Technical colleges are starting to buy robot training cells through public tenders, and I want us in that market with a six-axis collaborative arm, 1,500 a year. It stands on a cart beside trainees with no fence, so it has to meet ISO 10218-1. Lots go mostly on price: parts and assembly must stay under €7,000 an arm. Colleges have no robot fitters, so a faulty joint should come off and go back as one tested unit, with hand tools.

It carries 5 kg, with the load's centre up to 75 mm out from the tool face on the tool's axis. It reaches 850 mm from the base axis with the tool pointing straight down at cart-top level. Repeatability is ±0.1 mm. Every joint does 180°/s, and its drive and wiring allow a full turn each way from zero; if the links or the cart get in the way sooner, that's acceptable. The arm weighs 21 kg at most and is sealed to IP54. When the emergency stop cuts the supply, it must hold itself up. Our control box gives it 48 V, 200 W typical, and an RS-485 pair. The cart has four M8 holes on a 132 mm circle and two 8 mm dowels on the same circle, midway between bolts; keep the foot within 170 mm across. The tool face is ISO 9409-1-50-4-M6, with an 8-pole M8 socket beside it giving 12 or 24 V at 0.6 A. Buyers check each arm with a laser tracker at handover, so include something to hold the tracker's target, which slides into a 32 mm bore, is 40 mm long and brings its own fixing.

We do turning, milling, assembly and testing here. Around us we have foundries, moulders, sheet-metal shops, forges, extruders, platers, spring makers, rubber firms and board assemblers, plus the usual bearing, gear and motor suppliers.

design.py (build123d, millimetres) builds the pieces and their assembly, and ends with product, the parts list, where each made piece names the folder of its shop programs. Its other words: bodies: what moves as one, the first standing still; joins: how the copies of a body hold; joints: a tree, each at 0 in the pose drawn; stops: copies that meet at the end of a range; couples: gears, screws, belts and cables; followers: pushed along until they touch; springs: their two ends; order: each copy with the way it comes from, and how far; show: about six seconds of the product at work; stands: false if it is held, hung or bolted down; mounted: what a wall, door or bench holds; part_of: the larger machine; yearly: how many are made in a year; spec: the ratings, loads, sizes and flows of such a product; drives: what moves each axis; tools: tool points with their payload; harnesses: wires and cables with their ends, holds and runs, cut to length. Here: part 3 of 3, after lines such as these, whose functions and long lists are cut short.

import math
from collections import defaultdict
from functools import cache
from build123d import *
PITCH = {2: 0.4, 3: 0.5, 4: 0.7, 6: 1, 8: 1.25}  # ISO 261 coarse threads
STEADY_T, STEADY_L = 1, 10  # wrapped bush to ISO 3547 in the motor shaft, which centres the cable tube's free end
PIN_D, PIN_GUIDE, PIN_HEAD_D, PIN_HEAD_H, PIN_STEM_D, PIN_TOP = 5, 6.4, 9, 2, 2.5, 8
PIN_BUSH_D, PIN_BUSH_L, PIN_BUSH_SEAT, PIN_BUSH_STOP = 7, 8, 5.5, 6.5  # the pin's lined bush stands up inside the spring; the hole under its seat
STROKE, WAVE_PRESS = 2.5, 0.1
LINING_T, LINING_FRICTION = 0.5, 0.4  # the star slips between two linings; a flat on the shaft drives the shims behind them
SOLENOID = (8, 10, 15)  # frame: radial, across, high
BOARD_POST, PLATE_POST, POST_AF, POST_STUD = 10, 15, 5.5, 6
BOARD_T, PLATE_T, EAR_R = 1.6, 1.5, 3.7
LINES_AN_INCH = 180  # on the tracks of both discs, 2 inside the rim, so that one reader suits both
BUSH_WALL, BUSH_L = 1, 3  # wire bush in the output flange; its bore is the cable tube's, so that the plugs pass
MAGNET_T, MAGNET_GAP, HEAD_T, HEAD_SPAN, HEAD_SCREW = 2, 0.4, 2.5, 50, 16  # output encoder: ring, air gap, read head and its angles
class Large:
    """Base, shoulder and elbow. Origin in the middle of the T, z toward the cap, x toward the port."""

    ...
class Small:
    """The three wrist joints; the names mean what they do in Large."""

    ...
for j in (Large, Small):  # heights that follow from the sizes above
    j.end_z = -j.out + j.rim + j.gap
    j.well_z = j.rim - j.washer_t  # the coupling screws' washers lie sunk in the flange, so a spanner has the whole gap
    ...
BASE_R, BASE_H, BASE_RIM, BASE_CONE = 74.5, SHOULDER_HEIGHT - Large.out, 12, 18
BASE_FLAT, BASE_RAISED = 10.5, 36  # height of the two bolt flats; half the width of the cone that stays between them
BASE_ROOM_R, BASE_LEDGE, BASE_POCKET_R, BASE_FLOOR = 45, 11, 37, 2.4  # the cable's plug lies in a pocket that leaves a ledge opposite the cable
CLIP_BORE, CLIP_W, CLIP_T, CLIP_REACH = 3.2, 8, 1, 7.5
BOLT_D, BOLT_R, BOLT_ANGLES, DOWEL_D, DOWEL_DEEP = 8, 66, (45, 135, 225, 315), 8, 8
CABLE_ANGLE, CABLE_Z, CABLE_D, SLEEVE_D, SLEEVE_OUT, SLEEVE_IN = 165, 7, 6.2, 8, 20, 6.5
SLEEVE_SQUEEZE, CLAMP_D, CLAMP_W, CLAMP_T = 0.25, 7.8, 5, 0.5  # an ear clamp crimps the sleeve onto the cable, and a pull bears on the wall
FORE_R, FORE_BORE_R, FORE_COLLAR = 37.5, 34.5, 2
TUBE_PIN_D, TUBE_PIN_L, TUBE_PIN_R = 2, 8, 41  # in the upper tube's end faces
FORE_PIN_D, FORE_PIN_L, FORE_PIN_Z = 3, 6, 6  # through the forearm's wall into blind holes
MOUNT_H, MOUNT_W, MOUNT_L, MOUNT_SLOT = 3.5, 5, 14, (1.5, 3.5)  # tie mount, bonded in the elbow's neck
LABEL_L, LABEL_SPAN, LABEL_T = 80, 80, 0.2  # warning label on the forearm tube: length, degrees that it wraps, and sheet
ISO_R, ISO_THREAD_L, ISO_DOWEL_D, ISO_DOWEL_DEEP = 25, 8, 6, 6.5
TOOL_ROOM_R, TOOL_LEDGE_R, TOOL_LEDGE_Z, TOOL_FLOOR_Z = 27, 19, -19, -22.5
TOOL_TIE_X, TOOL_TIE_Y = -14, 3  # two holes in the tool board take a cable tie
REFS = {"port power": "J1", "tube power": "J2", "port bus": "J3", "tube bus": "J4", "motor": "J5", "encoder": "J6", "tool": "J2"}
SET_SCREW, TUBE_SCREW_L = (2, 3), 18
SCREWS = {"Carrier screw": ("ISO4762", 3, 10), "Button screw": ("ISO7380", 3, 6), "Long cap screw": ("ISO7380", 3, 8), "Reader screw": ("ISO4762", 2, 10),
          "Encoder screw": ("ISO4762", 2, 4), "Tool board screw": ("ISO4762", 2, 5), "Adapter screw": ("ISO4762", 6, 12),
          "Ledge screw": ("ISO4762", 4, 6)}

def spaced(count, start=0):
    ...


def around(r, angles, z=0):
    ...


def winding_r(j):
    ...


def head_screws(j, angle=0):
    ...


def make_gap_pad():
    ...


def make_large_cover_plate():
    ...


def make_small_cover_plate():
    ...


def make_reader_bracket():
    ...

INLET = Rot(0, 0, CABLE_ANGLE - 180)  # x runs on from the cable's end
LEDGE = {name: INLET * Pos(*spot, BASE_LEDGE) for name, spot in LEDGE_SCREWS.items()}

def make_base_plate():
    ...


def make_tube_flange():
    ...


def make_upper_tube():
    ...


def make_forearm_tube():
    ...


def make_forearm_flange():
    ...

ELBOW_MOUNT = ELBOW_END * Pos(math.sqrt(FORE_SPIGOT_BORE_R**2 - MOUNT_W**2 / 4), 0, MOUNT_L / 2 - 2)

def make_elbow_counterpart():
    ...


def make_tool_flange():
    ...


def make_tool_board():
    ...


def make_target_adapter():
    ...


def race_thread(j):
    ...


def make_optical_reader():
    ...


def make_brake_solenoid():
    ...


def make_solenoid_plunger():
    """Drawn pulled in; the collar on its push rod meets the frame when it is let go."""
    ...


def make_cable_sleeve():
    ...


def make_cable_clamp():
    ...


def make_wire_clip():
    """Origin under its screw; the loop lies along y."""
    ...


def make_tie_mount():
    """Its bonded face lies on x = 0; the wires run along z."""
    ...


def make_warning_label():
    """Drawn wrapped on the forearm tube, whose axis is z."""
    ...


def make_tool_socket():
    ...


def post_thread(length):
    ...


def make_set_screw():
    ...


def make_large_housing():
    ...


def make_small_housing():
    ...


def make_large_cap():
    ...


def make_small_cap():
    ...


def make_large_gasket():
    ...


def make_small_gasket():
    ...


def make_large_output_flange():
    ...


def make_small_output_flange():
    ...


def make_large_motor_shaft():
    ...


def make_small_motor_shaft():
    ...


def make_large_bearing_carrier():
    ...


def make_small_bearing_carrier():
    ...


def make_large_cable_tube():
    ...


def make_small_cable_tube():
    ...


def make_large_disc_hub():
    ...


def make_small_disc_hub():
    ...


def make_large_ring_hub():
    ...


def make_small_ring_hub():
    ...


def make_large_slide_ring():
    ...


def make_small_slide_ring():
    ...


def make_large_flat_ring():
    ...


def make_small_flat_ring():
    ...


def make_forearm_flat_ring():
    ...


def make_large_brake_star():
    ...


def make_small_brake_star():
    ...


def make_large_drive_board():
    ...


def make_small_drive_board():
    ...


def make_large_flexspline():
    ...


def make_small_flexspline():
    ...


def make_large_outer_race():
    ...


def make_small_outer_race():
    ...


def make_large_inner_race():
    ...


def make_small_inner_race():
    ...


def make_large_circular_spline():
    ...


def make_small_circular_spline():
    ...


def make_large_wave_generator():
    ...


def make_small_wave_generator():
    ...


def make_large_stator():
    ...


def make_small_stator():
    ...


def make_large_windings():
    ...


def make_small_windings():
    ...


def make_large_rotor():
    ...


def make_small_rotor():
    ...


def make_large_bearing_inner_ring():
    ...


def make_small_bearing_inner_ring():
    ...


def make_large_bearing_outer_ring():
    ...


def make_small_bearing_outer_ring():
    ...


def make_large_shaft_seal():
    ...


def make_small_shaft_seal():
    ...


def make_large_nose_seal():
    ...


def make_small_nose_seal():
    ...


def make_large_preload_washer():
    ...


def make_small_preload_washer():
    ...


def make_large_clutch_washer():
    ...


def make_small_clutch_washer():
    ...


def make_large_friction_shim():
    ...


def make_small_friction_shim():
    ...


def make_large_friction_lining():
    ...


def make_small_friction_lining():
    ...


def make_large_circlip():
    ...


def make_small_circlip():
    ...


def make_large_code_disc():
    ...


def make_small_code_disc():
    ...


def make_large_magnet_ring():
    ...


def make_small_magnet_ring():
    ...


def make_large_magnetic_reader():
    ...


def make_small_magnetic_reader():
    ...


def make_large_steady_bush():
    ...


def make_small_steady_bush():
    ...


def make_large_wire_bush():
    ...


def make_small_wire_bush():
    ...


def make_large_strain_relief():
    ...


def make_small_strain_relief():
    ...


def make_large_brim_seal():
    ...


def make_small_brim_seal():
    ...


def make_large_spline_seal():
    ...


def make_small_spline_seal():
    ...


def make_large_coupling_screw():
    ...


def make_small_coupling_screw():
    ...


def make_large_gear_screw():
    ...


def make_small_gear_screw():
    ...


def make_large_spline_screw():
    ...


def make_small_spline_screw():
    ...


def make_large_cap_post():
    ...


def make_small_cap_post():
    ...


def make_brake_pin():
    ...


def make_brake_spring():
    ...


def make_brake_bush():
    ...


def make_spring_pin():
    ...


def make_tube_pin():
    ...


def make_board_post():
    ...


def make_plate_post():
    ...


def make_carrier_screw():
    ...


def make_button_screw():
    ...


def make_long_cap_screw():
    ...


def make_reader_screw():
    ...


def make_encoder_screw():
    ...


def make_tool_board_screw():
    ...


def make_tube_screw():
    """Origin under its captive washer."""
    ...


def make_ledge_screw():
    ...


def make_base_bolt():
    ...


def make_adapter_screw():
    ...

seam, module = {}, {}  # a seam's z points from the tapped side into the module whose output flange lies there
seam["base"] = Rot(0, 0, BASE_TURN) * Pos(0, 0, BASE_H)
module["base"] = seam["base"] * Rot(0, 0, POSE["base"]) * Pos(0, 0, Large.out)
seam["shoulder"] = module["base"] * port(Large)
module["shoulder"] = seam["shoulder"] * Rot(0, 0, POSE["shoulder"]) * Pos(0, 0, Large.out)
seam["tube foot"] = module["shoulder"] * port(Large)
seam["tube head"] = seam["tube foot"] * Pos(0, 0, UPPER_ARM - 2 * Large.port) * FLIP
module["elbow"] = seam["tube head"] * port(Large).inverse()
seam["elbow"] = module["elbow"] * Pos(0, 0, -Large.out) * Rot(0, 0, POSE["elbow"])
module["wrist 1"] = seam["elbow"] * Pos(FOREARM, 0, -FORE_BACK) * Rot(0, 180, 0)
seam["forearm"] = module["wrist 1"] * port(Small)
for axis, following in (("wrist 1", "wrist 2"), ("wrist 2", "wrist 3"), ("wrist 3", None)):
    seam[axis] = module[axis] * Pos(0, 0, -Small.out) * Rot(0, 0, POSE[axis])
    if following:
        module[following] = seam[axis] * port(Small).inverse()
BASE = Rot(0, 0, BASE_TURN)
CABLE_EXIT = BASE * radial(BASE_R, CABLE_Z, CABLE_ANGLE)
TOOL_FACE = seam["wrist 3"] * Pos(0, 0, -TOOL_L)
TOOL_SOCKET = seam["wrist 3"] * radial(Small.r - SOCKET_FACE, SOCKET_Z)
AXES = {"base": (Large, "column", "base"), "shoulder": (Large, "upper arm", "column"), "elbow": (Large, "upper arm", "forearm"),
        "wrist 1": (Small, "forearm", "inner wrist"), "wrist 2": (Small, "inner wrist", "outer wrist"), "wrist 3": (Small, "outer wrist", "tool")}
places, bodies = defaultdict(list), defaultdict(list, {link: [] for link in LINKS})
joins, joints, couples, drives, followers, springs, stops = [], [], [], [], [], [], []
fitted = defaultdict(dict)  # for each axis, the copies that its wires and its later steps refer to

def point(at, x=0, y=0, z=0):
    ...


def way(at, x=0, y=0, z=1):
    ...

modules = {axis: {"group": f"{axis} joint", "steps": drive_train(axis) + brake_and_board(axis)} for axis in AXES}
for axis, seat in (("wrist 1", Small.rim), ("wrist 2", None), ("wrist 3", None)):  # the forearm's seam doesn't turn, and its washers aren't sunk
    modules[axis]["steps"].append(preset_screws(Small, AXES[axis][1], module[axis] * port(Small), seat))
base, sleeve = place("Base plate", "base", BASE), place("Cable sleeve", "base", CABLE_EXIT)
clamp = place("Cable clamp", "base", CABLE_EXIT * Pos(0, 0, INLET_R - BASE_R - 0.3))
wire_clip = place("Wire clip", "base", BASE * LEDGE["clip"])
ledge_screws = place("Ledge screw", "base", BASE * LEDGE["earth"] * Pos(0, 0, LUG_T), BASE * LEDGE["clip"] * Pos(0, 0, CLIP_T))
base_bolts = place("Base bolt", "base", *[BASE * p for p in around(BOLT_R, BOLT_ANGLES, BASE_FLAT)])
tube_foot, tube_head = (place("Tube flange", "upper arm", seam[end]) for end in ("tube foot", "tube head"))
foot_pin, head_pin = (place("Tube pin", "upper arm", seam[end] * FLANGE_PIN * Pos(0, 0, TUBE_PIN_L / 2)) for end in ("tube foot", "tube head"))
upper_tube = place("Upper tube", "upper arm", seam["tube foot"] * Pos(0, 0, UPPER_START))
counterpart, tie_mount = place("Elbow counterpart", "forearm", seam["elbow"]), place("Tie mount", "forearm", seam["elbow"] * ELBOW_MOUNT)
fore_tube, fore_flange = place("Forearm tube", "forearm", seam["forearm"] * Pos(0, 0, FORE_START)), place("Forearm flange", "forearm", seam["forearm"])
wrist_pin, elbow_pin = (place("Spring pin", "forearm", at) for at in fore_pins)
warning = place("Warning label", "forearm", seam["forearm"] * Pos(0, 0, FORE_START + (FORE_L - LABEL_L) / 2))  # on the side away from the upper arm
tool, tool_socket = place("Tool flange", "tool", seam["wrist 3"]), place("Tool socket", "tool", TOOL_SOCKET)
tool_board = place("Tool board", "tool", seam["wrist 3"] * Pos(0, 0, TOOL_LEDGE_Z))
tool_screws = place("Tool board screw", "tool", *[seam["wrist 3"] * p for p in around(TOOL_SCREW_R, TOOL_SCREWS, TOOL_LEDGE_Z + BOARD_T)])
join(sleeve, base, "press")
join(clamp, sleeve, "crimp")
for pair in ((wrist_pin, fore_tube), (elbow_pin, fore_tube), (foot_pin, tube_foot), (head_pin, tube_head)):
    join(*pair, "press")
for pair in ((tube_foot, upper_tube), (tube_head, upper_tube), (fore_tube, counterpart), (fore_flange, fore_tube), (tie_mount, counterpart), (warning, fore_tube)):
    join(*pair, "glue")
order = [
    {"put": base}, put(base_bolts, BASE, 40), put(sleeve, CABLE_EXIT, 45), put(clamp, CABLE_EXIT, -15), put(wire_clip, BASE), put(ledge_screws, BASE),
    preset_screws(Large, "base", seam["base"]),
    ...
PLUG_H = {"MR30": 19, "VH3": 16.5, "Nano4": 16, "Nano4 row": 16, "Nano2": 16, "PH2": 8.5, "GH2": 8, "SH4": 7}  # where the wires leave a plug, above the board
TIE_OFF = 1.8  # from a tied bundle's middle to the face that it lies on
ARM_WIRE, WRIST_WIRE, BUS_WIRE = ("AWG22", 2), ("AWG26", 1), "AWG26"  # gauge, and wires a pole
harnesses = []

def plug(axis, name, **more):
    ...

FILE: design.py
def over_plug(axis, name, rise, shift=0):
    j = AXES[axis][0]
    kind, x, y, _ = j.sockets[name]
    return point(module[axis], x + shift, y, j.board_top + PLUG_H[kind] + rise)


def joint_leads(axis):
    """The leads that the motor and the output encoder come with."""
    j, at = AXES[axis][0], module[axis]
    coil_top, edge = j.stack_z + j.stack_h + j.winding_h, j.board_x + j.lead_gap
    head = at * Rot(0, 0, j.head_angle) * Pos(j.magnet_r + 6.5, 0, j.plate_z - HEAD_T / 2)
    harnesses.append({
        "name": f"{axis} motor", "after": f"@{axis} board",
        "ends": {"motor": {"on": fitted[axis]["windings"][0], "by": "lead", "at": point(at, winding_r(j), 0, coil_top), "out": way(at), "row": way(at, 0, 1, 0)},
                 "board": plug(axis, "motor", fitted_in_place=True)},
        "holds": {"edge": {"by": "glue", "on": fitted[axis]["board"][0], "at": point(at, edge - 1, 0, j.board_z), "along": way(at)}},  # clear of the brake star
        "runs": [["motor", j.motor_lead[0], "edge", j.motor_lead[1], point(at, edge, 0, j.plate_z), over_plug(axis, "motor", 6, 5), "board"]],
        "wires": [[net, f"motor.{pin}", f"board.{pin}", f"{j.motor_wire} {colour}", j.phase_amps]
                  for pin, net, colour in zip((1, 2, 3), "UVW", ("yellow", "green", "blue"))]})
    harnesses.append({
        "name": f"{axis} encoder", "after": f"@{axis} cover",
        "ends": {"head": {"on": fitted[axis]["head"][0], "by": "lead", "at": point(head), "out": way(head, 1, 0, 0), "row": way(head, 0, 1, 0)},
                 "board": plug(axis, "encoder")},
        "runs": [["head", j.encoder_lead, "board"]],
        "wires": [[net, f"head.{pin}", f"board.{pin}", f"AWG30 PTFE {colour}", 0.05]
                  for pin, (net, colour) in enumerate((("+3V3", "red"), ("GND", "black"), ("CLOCK", "yellow"), ("DATA", "white")), 1)]})


def fan(axis, side, fork, lengths, **more):
    """Both plugs of one side of a board, and their runs from the fork."""
    ends = {f"{axis} {side} {kind}": plug(axis, f"{side} {kind}", keyed="by its housing: no two sockets of a board take the same plug", **more) for kind in ("power", "bus")}
    power, bus = ([fork, length, over_plug(axis, f"{side} {kind}", 4), f"{axis} {side} {kind}"] for kind, length in zip(("power", "bus"), lengths))
    return ends, [power, {"via": bus, "cover": "twisted"}]


def port_end(axis, loop, **later):
    """Wires that come in through a module's port, are tied to the carrier, and climb past the board's flat: ends, holds, runs, and the points from the tie outward."""
    j, at, fork, tie = AXES[axis][0], module[axis], f"{axis} fork", f"{axis} tie"
    ends, runs = fan(axis, "port", fork, j.port_leads, **later)
    holds = {tie: {"tie": fitted[axis]["carrier"][0], "at": point(at, j.carrier_x + TIE_OFF, j.tie_y, j.carrier_z + j.carrier_t / 2), "along": way(at, 0, 1, 0), **later},
             fork: {"at": point(at, j.board_x + j.lead_gap - 0.5, j.fork_y, j.board_top + 4), "along": way(at)}}
    return ends, holds, [{"via": [tie, j.tie_lead, fork], "cover": "twisted"}, *runs], [point(at, *spot) for spot in loop]


def tube_end(axis):
    """Wires that come up a module's cable tube with their plugs on, the power plug first. With the strain relief taken out, they draw back out the same way."""
    j, at, bush, relief = AXES[axis][0], module[axis], f"{axis} bush", fitted[axis]["bush"][0]
    ends, runs = fan(axis, "tube", bush, j.tube_leads, after=fitted[axis]["ring"][0])
    hold = {"by": relief, "at": point(at, z=j.plate_z + PLATE_T + j.relief[3] / 2), "along": way(at), "after": relief}
    return ends, {bush: hold}, runs, [point(at, z=z) for z in (0, j.bush_z)]


def tool_end():
    at = seam["wrist 3"] * Pos(TOOL_TIE_X, 0, TOOL_LEDGE_Z + BOARD_T + TIE_OFF)
    ends = {f"tool {kind}": {"board": tool_board[0], "ref": REFS[f"port {kind}"]} for kind in ("power", "bus")}
    runs = [{"via": ["tool tie", 24, point(at, -6, side * 7), end], "cover": "twisted"} for side, end in zip((1, -1), ends)]
    return ends, {"tool tie": {"tie": tool_board[0], "at": point(at), "along": way(at, -1, 0, 0)}}, runs, []


def base_end():
    """The base joint's wires pass a clip on the base plate's ledge, and plug into the arm's cable."""
    at, clip = BASE * INLET, BASE * LEDGE["clip"] * Pos(-CLIP_REACH, 0, CLIP_BORE / 2 + CLIP_T)
    ends = {"inlet": {**INLET_PLUG, "out": way(at, 1, 0, 0), "mates": "arm cable.plug"}}
    holds = {"clip": {"by": wire_clip[0], "at": point(clip), "along": way(clip, 0, 1, 0)}}
    return ends, holds, [{"via": ["clip", 35, "inlet"], "cover": "twisted"}], [point(at, 22, -15, 11), point(at, 7, -9, 9)]


def forearm_end():
    """From wrist 1 the wires run up the forearm, and are tied in the elbow's neck while its seam is still open."""
    ends, holds, runs, bend = port_end("wrist 1", SMALL_BEND)
    at = seam["elbow"] * ELBOW_MOUNT * Pos(-MOUNT_H - TIE_OFF, 0, 0)
    neck = {"tie": tie_mount[0], "at": point(at), "along": way(at), "after": "@wrist 1 joint"}
    return ends, {"neck": neck, **holds}, [{"via": ["wrist 1 tie", 320, *bend, "neck"], "cover": "twisted"}, *runs], []


def contacts(ends, count):
    """Where the power wires end, plus and minus in turn, and then A and B: on one plug, or on two."""
    power, *bus = ends
    return [f"{end}.{pin + 1}" for end, pins in ([(power, count - 2), (*bus, 2)] if bus else [(power, count)]) for pin in range(pins)]


def wire_set(name, after, first, second, length, wire, amps, turns=True):
    """Power and bus from one board to the next. Each set comes finished and tested, is fixed at one end first, and is fed on before the next seam is closed."""
    gauge, pairs = wire
    near, far = (contacts(side[0], 2 * pairs + 2) for side in (first, second))
    plus = ">".join(dict.fromkeys("+48V_TUBE" if "tube" in end else "+48V" for end in (near[0], far[0])))
    cores = [(plus, gauge, "red", amps / pairs), ("GND", gauge, "black", amps / pairs)] * pairs + [("A", BUS_WIRE, "white", 0.05), ("B", BUS_WIRE, "black", 0.05)]
    trunk = [next(iter(first[1])), length, *first[3], *second[3][::-1], next(iter(second[1]))]
    harnesses.append({
        "name": name, "after": after, "ends": first[0] | second[0], "holds": first[1] | second[1],
        "runs": [trunk if turns else {"via": trunk, "cover": "twisted"}, *first[2], *second[2]],
        "wires": [[net, start, end, f"{size} PTFE flex {colour}", load] for start, end, (net, size, colour, load) in zip(near, far, cores)]})


# The arm's cable: its jacket ends in the base plate, and its cores end there in a plug and the earth lug.
# It runs on for 6 m to the control box, and loses 2% of the supply at 4.2 A; only its first 50 mm are drawn
INLET_PLUG = {"by": "Mini-Fit 2x3", "at": point(BASE * INLET, -2, 22, 9), "row": way(BASE * INLET, 0, 1, 0)}
CORES = [("+48V", "plug.1", "red", "0.5 mm2", 2.1), ("GND", "plug.2", "black", "0.5 mm2", 2.1), ("+48V", "plug.3", "red", "0.5 mm2", 2.1),
         ("GND", "plug.4", "black", "0.5 mm2", 2.1), ("A", "plug.5", "white", "0.14 mm2", 0.05), ("B", "plug.6", "black", "0.14 mm2", 0.05),
         ("PE", "earth.1", "green-yellow", "0.75 mm2", 0)]
harnesses.append({
    "name": "arm cable", "after": ledge_screws[0],
    "ends": {"control box": {"by": "open", "at": point(CABLE_EXIT, z=SLEEVE_OUT + 30), "out": way(CABLE_EXIT, z=-1)},
             "jacket": {"by": "strip", "at": point(CABLE_EXIT, z=BASE_ROOM_R - BASE_R - SLEEVE_IN - 1), "along": way(CABLE_EXIT, z=-1)},
             "plug": {**INLET_PLUG, "out": way(BASE * INLET, -1, 0, 0), "mates": "base wires.inlet", "fitted_in_place": True},
             "earth": {"on": ledge_screws[0], "by": "ring M4", "at": point(BASE * LEDGE["earth"]), "out": way(BASE * INLET, -1, 0, 0), "row": way(BASE),
                       "fitted_in_place": True}},
    "holds": {"sleeve": {"by": sleeve[0], "at": point(CABLE_EXIT), "along": way(CABLE_EXIT)}},
    "runs": [["control box", 50.2, "sleeve", 37.1, "jacket"], {"via": ["jacket", 36, "plug"], "cover": "twisted"}, ["jacket", 70, point(BASE * INLET, -10, -20, 8), "earth"]],
    "cables": [{"kind": "4x0.5 + 1x0.75 + 2x0.14 screened robot cable, grey, bus pair twisted", "d": CABLE_D, "from": "control box", "to": "jacket",
                "cores": [[net, str(pin), str(pin), f"{colour} {size}", amps] for pin, (net, _, colour, size, amps) in enumerate(CORES, 1)]}],
    "wires": [[net, f"jacket.{pin}", end, f"{size} PTFE flex {colour}", amps] for pin, (net, end, colour, size, amps) in enumerate(CORES, 1)]})

for axis in AXES:
    joint_leads(axis)
LARGE_LOOP, SMALL_LOOP = [(47, 33, 8), (47, 24, -6), (53, 6, -3)], [(29, 24, 5), (29, 17, -5), (34, 5, -2)]  # slack before the next joint's cable tube
LARGE_BEND, SMALL_BEND = [(62, 27, 14), (95, 10, 5)], [(33, 23, 6), (39, 15, 0), (60, 0, 0)]  # the way into an arm tube
wire_set("base wires", ledge_screws[0], base_end(), tube_end("base"), 183, ARM_WIRE, 4.2)
wire_set("shoulder wires", "@base cover", port_end("base", LARGE_LOOP), tube_end("shoulder"), 203, ARM_WIRE, 3.4)
wire_set("upper arm wires", "@shoulder cover", port_end("shoulder", LARGE_BEND), port_end("elbow", LARGE_BEND, after="@elbow joint"), 385, ARM_WIRE, 2.4, turns=False)
wire_set("forearm wires", "@wrist 1 cover", tube_end("elbow"), forearm_end(), 233, ARM_WIRE, 1.6)
wire_set("wrist 2 wires", "@wrist 2 cover", tube_end("wrist 1"), port_end("wrist 2", SMALL_LOOP), 153, WRIST_WIRE, 1.2)
wire_set("wrist 3 wires", "@wrist 3 cover", tube_end("wrist 2"), port_end("wrist 3", SMALL_LOOP), 153, WRIST_WIRE, 0.8)
wire_set("tool wires", tool_socket[0], tube_end("wrist 3"), tool_end(), 123, WRIST_WIRE, 0.4)

TOOL_PINS = {"AI2": "white", "AI3": "brown", "DI1": "green", "DI0": "yellow", "TOOL_V": "grey", "DO1": "pink", "DO0": "blue", "GND": "red"}  # pins 1 to 8
harnesses.append({
    "name": "tool socket leads", "after": tool_socket[0],
    "ends": {"socket": {"on": tool_socket[0], "by": "lead", "at": point(TOOL_SOCKET, z=-8), "out": way(TOOL_SOCKET, z=-1),
                        "pins": {str(pin): point(TOOL_SOCKET * at, z=-8) for pin, at in enumerate([*around(2, spaced(7)), Location()], 1)}},
             "board": {"board": tool_board[0], "ref": REFS["tool"], "fitted_in_place": True}},
    "runs": [["socket", 18, "board"]],
    "wires": [[net, f"socket.{pin}", f"board.{pin}", f"AWG28 PTFE {colour}", 0.6 if pin > 4 else 0.02] for pin, (net, colour) in enumerate(TOOL_PINS.items(), 1)]})

# ---------------------------------------------------------------- materials and bought units
GREY, BLUE, BRIGHT = "#5f6163 paint", "#7fb0d8 plastic", "aluminium"
LINED = "mild steel strip with sintered bronze and PTFE lining"


def made(material, finish, *names):
    return {name: {"folder": name.lower().replace(" ", "_"), "material": material, "finish": finish} for name in names}


def bought(name, material, finish, grams, **more):
    return {"bought": name, "material": material, "finish": finish, "grams": grams, **more}


def thread(d, at, start, end, male=False):
    return {"male": male, "d": d, "pitch": PITCH[d], "from": point(at, z=start), "to": point(at, z=end)}


def post(length, grams):
    threads = [thread(3, Location(), 0, -POST_STUD, True), thread(3, Location(), length, length - post_thread(length))]
    return bought(f"male-female hexagon standoff M3 x {length} + {POST_STUD}, {POST_AF} across flats, brass", "brass", "nickel", grams, threads=threads)


# Masses in grams, large and small; the 1310 and 410 of the gear sets are shared among their parts
GRAMS = {"flexspline": (115, 40), "outer race": (460, 170), "inner race": (395, 118), "circular spline": (180, 40), "wave generator": (160, 42), "stator": (164, 69),
         "windings": (168, 43), "rotor": (120, 49), "bearing inner ring": (8, 3), "bearing outer ring": (14, 5), "shaft seal": (2.3, 1.3), "nose seal": (1.8, 1),
         "preload washer": (0.9, 0.4), "clutch washer": (0.7, 0.4), "friction lining": (0.3, 0.2), "circlip": (1.3, 0.7),
         "code disc": (2, 0.6), "magnet ring": (13, 8),
         "magnetic reader": (2, 1.6), "strain relief": (0.9, 0.5), "wire bush": (0.2, 0.1), "steady bush": (3.1, 2.6), "coupling screw": (2.5, 1.1)}


def module_pieces(j):
    gear = f"strain wave reducer, hat set {25 if j is Large else 14} with sealed crossed roller bearing, 100 to 1, {j.rated} N m"
    motor = f"frameless torque motor {2 * j.stator_r:g} x {j.stack_h}, bore {2 * j.rotor_bore_r:g}, {j.motor_torque} N m"
    encoder = f"absolute magnetic ring encoder {2 * j.magnet_r:g} x {2 * j.magnet_bore_r:g} with read head, 19 bit, 3.3 V"
    washer = "wave spring washer {1} x {0} x {2}, {4} N"
    units = {
        "flexspline": (gear, "alloy steel", "bright steel", {}),
        "outer race": (gear, "bearing steel", "grey steel", {}),
        "inner race": (gear, "bearing steel", "bright steel",
                       {"threads": [thread(j.screw, at, 0, race_thread(j)) for at in around(j.spline_screw_r, j.spline_angles, j.spline_z + j.spline_h)]}),
        "circular spline": (gear, "ductile iron", "grey steel", {}),
        "wave generator": (gear, "bearing steel", "bright steel", {}),
        "stator": (motor, "laminated silicon steel", "steel", {}),
        "windings": (motor, "copper, potted", "copper", {}),
        "rotor": (motor, "steel ring with neodymium magnets", "nickel", {}),
        "bearing inner ring": (f"BEARING {j.bearing}", "bearing steel", "steel", {}),
        "bearing outer ring": (f"BEARING {j.bearing}", "bearing steel", "steel", {}),
        "steady bush": (f"wrapped composite bush {j.tube_d} x {j.tube_d + 2 * STEADY_T} x {STEADY_L}", LINED, "tin-plated steel", {}),
        "shaft seal": (f"lip seal G {j.track_d} x {j.seal_d} x {j.seal_w}, NBR", "rubber NBR", "black rubber", {}),
        "nose seal": (f"lip seal G {j.nose_d} x {j.nose_seal_d} x {j.seal_w}, NBR", "rubber NBR", "black rubber", {}),
        "preload washer": (washer.format(*j.preload, j.preload_newtons), "spring steel", "bright steel", {"flexible": True}),
        "clutch washer": (washer.format(*j.clutch, j.clutch_newtons), "spring steel", "bright steel", {"flexible": True}),
        "friction lining": (f"friction washer for slip clutches {j.brake_d} x {j.shim_d} x {LINING_T}, dry, friction {LINING_FRICTION} +- 0.05",
                            "resin-bonded friction material", "dark brown plastic", {}),
        "circlip": (f"shaft circlip DIN 471 {j.brake_d} x {j.clip_t}, groove {j.clip_groove_d} x {j.clip_t + 0.1:g}",
                    "spring steel", "blackened steel", {"flexible": True}),
        "code disc": (f"optical code disc {2 * j.disc_r}, {j.disc_lines} lines, {LINES_AN_INCH} an inch", "glass", "chrome", {}),
        "magnet ring": (encoder, "stainless steel with a ferrite track", "dark grey steel", {}),
        "magnetic reader": (f"read head for the {2 * j.magnet_r:g} magnet ring, SSI, 3.3 V", "glass-epoxy board", "green",
                            {"threads": [thread(2, at, HEAD_T, 0) for at in head_screws(j)]}),
        "strain relief": ("strain relief bushing, short tail, hole {0} x {1}, round cord {4}".format(*j.relief), "PA6", "black plastic", {}),
        "wire bush": (f"flanged nylon cable bush {j.tube_d - 2} x {j.tube_d - 2 + 2 * BUSH_WALL} x {BUSH_L}", "PA6", "black plastic", {}),
        "coupling screw": (f"hexagon screw with captive washer ISO 10644 M{j.screw} x {j.screw_l}, A2", "stainless steel", "stainless steel",
                           {"threads": [thread(j.screw, Location(), 0, -j.shank_l, True)]}),
    }
    own = {**made("aluminium A380", GREY, "housing"), **made("PC-ABS", BLUE, "cap"), **made("rubber NBR", "black rubber", "flat ring"),
           **made("foam", "black rubber", "gasket"),  # closed-cell EPDM
           **made("aluminium 7075-T6", BRIGHT, "output flange"), **made("alloy steel 42CrMo4", "steel", "motor shaft"),
           **made("aluminium 6061-T6", BRIGHT, "bearing carrier", "disc hub", "ring hub"), **made("stainless steel 304", "stainless steel", "cable tube", "friction shim"),
           **made("PTFE", "white plastic", "slide ring"), **made("spring steel", "steel", "brake star"), **made("FR4", "green", "drive board"),
           **made("aluminium 5052-H32", BRIGHT, "cover plate")}
    own["slide ring"]["flexible"] = True
    return {**{f"{j.name} {name}": {**entry, "folder": f"{j.name.lower()}_{entry['folder']}"} for name, entry in own.items()},
            **{f"{j.name} {name}": bought(*unit[:3], GRAMS[name][j is Small], **unit[3]) for name, unit in units.items()}}


SOLENOID_UNIT = f"open-frame push solenoid for boards, 12 V, 1.2 W, frame {SOLENOID[2]} x {SOLENOID[1]} x {SOLENOID[0]}, stroke {STROKE}"
pieces = {
    **module_pieces(Large), **module_pieces(Small),
    **made("aluminium 6061-T6", BRIGHT, "Base plate", "Tube flange", "Upper tube", "Forearm tube", "Forearm flange", "Tool flange"),
    **made("aluminium 6061-T6", "dark grey anodised aluminium", "Target adapter"), **made("aluminium A356", GREY, "Elbow counterpart"),
    **made("aluminium 5052-H32", BRIGHT, "Reader bracket"), **made("tool steel O1", "steel", "Brake pin"), **made("spring steel", "steel", "Brake spring"),
    **made("FR4", "green", "Tool board"), **made("rubber NBR", "black rubber", "Forearm flat ring"),
    **made("silicone", "grey rubber", "Gap pad"),  # ceramic-filled and insulating, 3 W/m K, 30 Shore 00, adhesive on one face
    **{f"{j.name} {name} seal": {"bought": "ORING {}x{}".format(*size), "material": "rubber NBR"}
       for j in (Large, Small) for name, size in (("brim", j.brim_ring), ("spline", j.spline_ring))},

    "Tube screw": bought(f"socket head screw with captive washer ISO 10644 M{Large.screw} x {TUBE_SCREW_L}, A2", "stainless steel", "stainless steel", 2.7,
                         threads=[thread(Large.screw, Location(), 0, Large.washer_t - TUBE_SCREW_L, True)]),
    "Brake solenoid": bought(SOLENOID_UNIT, "zinc steel and copper wire", "zinc steel", 5),
    "Solenoid plunger": bought(SOLENOID_UNIT, "nickel-plated steel", "steel", 1),
    "Optical reader": bought(f"optical encoder reader, two channels, {LINES_AN_INCH} lines an inch, 3.3 V, with board pins", "PBT", "#3a2f2c plastic", 2),
    "Cable sleeve": bought(f"rubber cable sleeve with bend relief, {CABLE_D} cable, {SLEEVE_D} hole", "rubber", "black rubber", 2),
    "Cable clamp": bought(f"stepless one-ear clamp 8.7, band {CLAMP_W} x {CLAMP_T}", "stainless steel", "stainless steel", 0.9),
    "Spring pin": bought(f"slotted spring pin ISO 8752 {FORE_PIN_D} x {FORE_PIN_L}, heavy duty", "spring steel", "bright steel", 0.2),
    "Tube pin": bought(f"slotted spring pin ISO 8752 {TUBE_PIN_D} x {TUBE_PIN_L}, heavy duty", "spring steel", "bright steel", 0.1),
    "Brake bush": bought(f"wrapped composite bush {PIN_D} x {PIN_BUSH_D} x {PIN_BUSH_L}", LINED, "tin-plated steel", 0.4),
    "Base bolt": bought(f"socket head screw M{BOLT_D}, class 8.8, of the length that the cart takes", "steel", "zinc steel", 16, hosted=True,
                        threads=[thread(BOLT_D, Location(), 0, -BASE_FLAT, True)]),
    "Tie mount": bought(f"cable tie mount for bonding, {MOUNT_L} x {MOUNT_W}", "PA6", "black plastic", 0.2),
    "Warning label": bought(f"printed polyester label {LABEL_L} x {math.radians(LABEL_SPAN) * FORE_R:.0f}, self-adhesive, ISO 7010 W024: keep hands from under the load",
                            "polyester film", "#f2c200 plastic", 1.2),
    "Wire clip": bought(f"nylon P-clip for a {CLIP_BORE} bundle, M4", "PA6", "black plastic", 0.2),
    "Tool socket": bought("circular connector M8 A, 8 pins, panel, front mount with leads, 30 V, 1.5 A", "nickel-plated brass", "nickel", 4,
                          threads=[{"male": True, "d": 8, "pitch": 0.5, "from": [0, 0, 0], "to": [0, 0, -8]}]),
    "Board post": post(BOARD_POST, 2.2), "Plate post": post(PLATE_POST, 3.3), "Large cap post": post(Large.cap_post, 2.2),
    "Small cap post": post(Small.cap_post, 1.4), "Set screw": {"bought": "ISO4026 M{}x{}".format(*SET_SCREW)},
    **{name: {"bought": "{} M{}x{}".format(*size), "finish": "stainless steel"} for name, size in SCREWS.items()},
    **{f"{j.name} gear screw": {"bought": f"ISO4762 M{j.screw}x{j.gear_screw_l}"} for j in (Large, Small)},
    **{f"{j.name} spline screw": {"bought": f"ISO4762 M{j.screw}x{j.spline_screw_l}"} for j in (Large, Small)},
}

if __name__ == "__main__":
    assembly = Compound(children=[
        *[at * make_base_plate() for at in places["Base plate"]],  # Base plate
        *[at * make_cable_sleeve() for at in places["Cable sleeve"]],  # Cable sleeve
        *[at * make_cable_clamp() for at in places["Cable clamp"]],  # Cable clamp
        *[at * make_wire_clip() for at in places["Wire clip"]],  # Wire clip
        *[at * make_ledge_screw() for at in places["Ledge screw"]],  # Ledge screw
        *[at * make_base_bolt() for at in places["Base bolt"]],  # Base bolt
        *[at * make_tube_flange() for at in places["Tube flange"]],  # Tube flange
        *[at * make_upper_tube() for at in places["Upper tube"]],  # Upper tube
        *[at * make_tube_pin() for at in places["Tube pin"]],  # Tube pin
        *[at * make_elbow_counterpart() for at in places["Elbow counterpart"]],  # Elbow counterpart
        *[at * make_tie_mount() for at in places["Tie mount"]],  # Tie mount
        *[at * make_forearm_tube() for at in places["Forearm tube"]],  # Forearm tube
        *[at * make_forearm_flange() for at in places["Forearm flange"]],  # Forearm flange
        *[at * make_forearm_flat_ring() for at in places["Forearm flat ring"]],  # Forearm flat ring
        *[at * make_spring_pin() for at in places["Spring pin"]],  # Spring pin
        *[at * make_warning_label() for at in places["Warning label"]],  # Warning label
        *[at * make_tool_flange() for at in places["Tool flange"]],  # Tool flange
        *[at * make_tool_board() for at in places["Tool board"]],  # Tool board
        *[at * make_tool_socket() for at in places["Tool socket"]],  # Tool socket
        *[at * make_target_adapter() for at in places["Target adapter"]],  # Target adapter
        *[at * make_large_housing() for at in places["Large housing"]],  # Large housing
        *[at * make_large_cap() for at in places["Large cap"]],  # Large cap
        *[at * make_large_gasket() for at in places["Large gasket"]],  # Large gasket
        *[at * make_large_output_flange() for at in places["Large output flange"]],  # Large output flange
        *[at * make_large_motor_shaft() for at in places["Large motor shaft"]],  # Large motor shaft
        *[at * make_large_bearing_carrier() for at in places["Large bearing carrier"]],  # Large bearing carrier
        *[at * make_large_cable_tube() for at in places["Large cable tube"]],  # Large cable tube
        *[at * make_large_disc_hub() for at in places["Large disc hub"]],  # Large disc hub
        *[at * make_large_ring_hub() for at in places["Large ring hub"]],  # Large ring hub
        *[at * make_large_slide_ring() for at in places["Large slide ring"]],  # Large slide ring
        *[at * make_large_flat_ring() for at in places["Large flat ring"]],  # Large flat ring
        *[at * make_large_brake_star() for at in places["Large brake star"]],  # Large brake star
        *[at * make_large_drive_board() for at in places["Large drive board"]],  # Large drive board
        *[at * make_large_cover_plate() for at in places["Large cover plate"]],  # Large cover plate
        *[at * make_large_flexspline() for at in places["Large flexspline"]],  # Large flexspline
        *[at * make_large_outer_race() for at in places["Large outer race"]],  # Large outer race
        *[at * make_large_inner_race() for at in places["Large inner race"]],  # Large inner race
        *[at * make_large_circular_spline() for at in places["Large circular spline"]],  # Large circular spline
        *[at * make_large_wave_generator() for at in places["Large wave generator"]],  # Large wave generator
        *[at * make_large_stator() for at in places["Large stator"]],  # Large stator
        *[at * make_large_windings() for at in places["Large windings"]],  # Large windings
        *[at * make_large_rotor() for at in places["Large rotor"]],  # Large rotor
        *[at * make_large_bearing_inner_ring() for at in places["Large bearing inner ring"]],  # Large bearing inner ring
        *[at * make_large_bearing_outer_ring() for at in places["Large bearing outer ring"]],  # Large bearing outer ring
        *[at * make_large_shaft_seal() for at in places["Large shaft seal"]],  # Large shaft seal
        *[at * make_large_nose_seal() for at in places["Large nose seal"]],  # Large nose seal
        *[at * make_large_preload_washer() for at in places["Large preload washer"]],  # Large preload washer
        *[at * make_large_clutch_washer() for at in places["Large clutch washer"]],  # Large clutch washer
        *[at * make_large_friction_shim() for at in places["Large friction shim"]],  # Large friction shim
        *[at * make_large_friction_lining() for at in places["Large friction lining"]],  # Large friction lining
        *[at * make_large_circlip() for at in places["Large circlip"]],  # Large circlip
        *[at * make_large_code_disc() for at in places["Large code disc"]],  # Large code disc
        *[at * make_large_magnet_ring() for at in places["Large magnet ring"]],  # Large magnet ring
        *[at * make_large_magnetic_reader() for at in places["Large magnetic reader"]],  # Large magnetic reader
        *[at * make_large_strain_relief() for at in places["Large strain relief"]],  # Large strain relief
        *[at * make_large_brim_seal() for at in places["Large brim seal"]],  # Large brim seal
        *[at * make_large_spline_seal() for at in places["Large spline seal"]],  # Large spline seal
        *[at * make_large_wire_bush() for at in places["Large wire bush"]],  # Large wire bush
        *[at * make_large_steady_bush() for at in places["Large steady bush"]],  # Large steady bush
        *[at * make_large_coupling_screw() for at in places["Large coupling screw"]],  # Large coupling screw
        *[at * make_large_gear_screw() for at in places["Large gear screw"]],  # Large gear screw
        *[at * make_large_spline_screw() for at in places["Large spline screw"]],  # Large spline screw
        *[at * make_large_cap_post() for at in places["Large cap post"]],  # Large cap post
        *[at * make_small_housing() for at in places["Small housing"]],  # Small housing
        *[at * make_small_cap() for at in places["Small cap"]],  # Small cap
        *[at * make_small_gasket() for at in places["Small gasket"]],  # Small gasket
        *[at * make_small_output_flange() for at in places["Small output flange"]],  # Small output flange
        *[at * make_small_motor_shaft() for at in places["Small motor shaft"]],  # Small motor shaft
        *[at * make_small_bearing_carrier() for at in places["Small bearing carrier"]],  # Small bearing carrier
        *[at * make_small_cable_tube() for at in places["Small cable tube"]],  # Small cable tube
        *[at * make_small_disc_hub() for at in places["Small disc hub"]],  # Small disc hub
        *[at * make_small_ring_hub() for at in places["Small ring hub"]],  # Small ring hub
        *[at * make_small_slide_ring() for at in places["Small slide ring"]],  # Small slide ring
        *[at * make_small_flat_ring() for at in places["Small flat ring"]],  # Small flat ring
        *[at * make_small_brake_star() for at in places["Small brake star"]],  # Small brake star
        *[at * make_small_drive_board() for at in places["Small drive board"]],  # Small drive board
        *[at * make_small_cover_plate() for at in places["Small cover plate"]],  # Small cover plate
        *[at * make_small_flexspline() for at in places["Small flexspline"]],  # Small flexspline
        *[at * make_small_outer_race() for at in places["Small outer race"]],  # Small outer race
        *[at * make_small_inner_race() for at in places["Small inner race"]],  # Small inner race
        *[at * make_small_circular_spline() for at in places["Small circular spline"]],  # Small circular spline
        *[at * make_small_wave_generator() for at in places["Small wave generator"]],  # Small wave generator
        *[at * make_small_stator() for at in places["Small stator"]],  # Small stator
        *[at * make_small_windings() for at in places["Small windings"]],  # Small windings
        *[at * make_small_rotor() for at in places["Small rotor"]],  # Small rotor
        *[at * make_small_bearing_inner_ring() for at in places["Small bearing inner ring"]],  # Small bearing inner ring
        *[at * make_small_bearing_outer_ring() for at in places["Small bearing outer ring"]],  # Small bearing outer ring
        *[at * make_small_shaft_seal() for at in places["Small shaft seal"]],  # Small shaft seal
        *[at * make_small_nose_seal() for at in places["Small nose seal"]],  # Small nose seal
        *[at * make_small_preload_washer() for at in places["Small preload washer"]],  # Small preload washer
        *[at * make_small_clutch_washer() for at in places["Small clutch washer"]],  # Small clutch washer
        *[at * make_small_friction_shim() for at in places["Small friction shim"]],  # Small friction shim
        *[at * make_small_friction_lining() for at in places["Small friction lining"]],  # Small friction lining
        *[at * make_small_circlip() for at in places["Small circlip"]],  # Small circlip
        *[at * make_small_code_disc() for at in places["Small code disc"]],  # Small code disc
        *[at * make_small_magnet_ring() for at in places["Small magnet ring"]],  # Small magnet ring
        *[at * make_small_magnetic_reader() for at in places["Small magnetic reader"]],  # Small magnetic reader
        *[at * make_small_strain_relief() for at in places["Small strain relief"]],  # Small strain relief
        *[at * make_small_brim_seal() for at in places["Small brim seal"]],  # Small brim seal
        *[at * make_small_spline_seal() for at in places["Small spline seal"]],  # Small spline seal
        *[at * make_small_wire_bush() for at in places["Small wire bush"]],  # Small wire bush
        *[at * make_small_steady_bush() for at in places["Small steady bush"]],  # Small steady bush
        *[at * make_small_coupling_screw() for at in places["Small coupling screw"]],  # Small coupling screw
        *[at * make_small_gear_screw() for at in places["Small gear screw"]],  # Small gear screw
        *[at * make_small_spline_screw() for at in places["Small spline screw"]],  # Small spline screw
        *[at * make_small_cap_post() for at in places["Small cap post"]],  # Small cap post
        *[at * make_gap_pad() for at in places["Gap pad"]],  # Gap pad
        *[at * make_brake_pin() for at in places["Brake pin"]],  # Brake pin
        *[at * make_brake_bush() for at in places["Brake bush"]],  # Brake bush
        *[at * make_brake_spring() for at in places["Brake spring"]],  # Brake spring
        *[at * make_brake_solenoid() for at in places["Brake solenoid"]],  # Brake solenoid
        *[at * make_solenoid_plunger() for at in places["Solenoid plunger"]],  # Solenoid plunger
        *[at * make_reader_bracket() for at in places["Reader bracket"]],  # Reader bracket
        *[at * make_optical_reader() for at in places["Optical reader"]],  # Optical reader
        *[at * make_board_post() for at in places["Board post"]],  # Board post
        *[at * make_plate_post() for at in places["Plate post"]],  # Plate post
        *[at * make_carrier_screw() for at in places["Carrier screw"]],  # Carrier screw
        *[at * make_button_screw() for at in places["Button screw"]],  # Button screw
        *[at * make_long_cap_screw() for at in places["Long cap screw"]],  # Long cap screw
        *[at * make_reader_screw() for at in places["Reader screw"]],  # Reader screw
        *[at * make_encoder_screw() for at in places["Encoder screw"]],  # Encoder screw
        *[at * make_set_screw() for at in places["Set screw"]],  # Set screw
        *[at * make_tool_board_screw() for at in places["Tool board screw"]],  # Tool board screw
        *[at * make_tube_screw() for at in places["Tube screw"]],  # Tube screw
        *[at * make_adapter_screw() for at in places["Adapter screw"]],  # Adapter screw
    ])

product = {
    "name": "Six-axis collaborative robot arm, 5 kg, 850 mm",
    "yearly": 1500,
    "pieces": pieces,
    "bodies": bodies,
    "joins": joins,
    "joints": joints,
    "couples": couples,
    "followers": followers,
    "springs": springs,
    "stops": stops,
    "drives": drives,
    "tools": [{"on": tool[0], "at": point(TOOL_FACE), "payload_kg": 5}],
    "harnesses": harnesses,
    "order": order,
    "show": [{"move": {"base": -35, "shoulder": 45, "elbow": -35, "wrist 1": 10, "wrist 2": 0, "wrist 3": -180}, "seconds": 1.5},
             {"move": {"base": 20, "shoulder": 15, "elbow": -70, "wrist 1": 40, "wrist 2": -60, "wrist 3": 0}, "seconds": 1.5},
             {"move": {"base": 80, "shoulder": 50, "elbow": -50, "wrist 1": 0, "wrist 2": 45, "wrist 3": 200}, "seconds": 1.5},
             {"move": {axis: 0 for axis in AXES}, "seconds": 1.5}],
    "stands": False,
    "mounted": base,
    "part_of": "robot cart",  # the four base bolts go into its top
    "spec": {"grams": 18770, "volts": 48, "watts": 200, "ip": 54, "mates": [[base[0], f"PCD {2 * BOLT_R}"], [tool[0], f"PCD {2 * ISO_R}"]],
             "loads": [{"on": tool[0], "newtons": 49, "way": [0, 0, -1], "at": point(TOOL_FACE)}]},
}
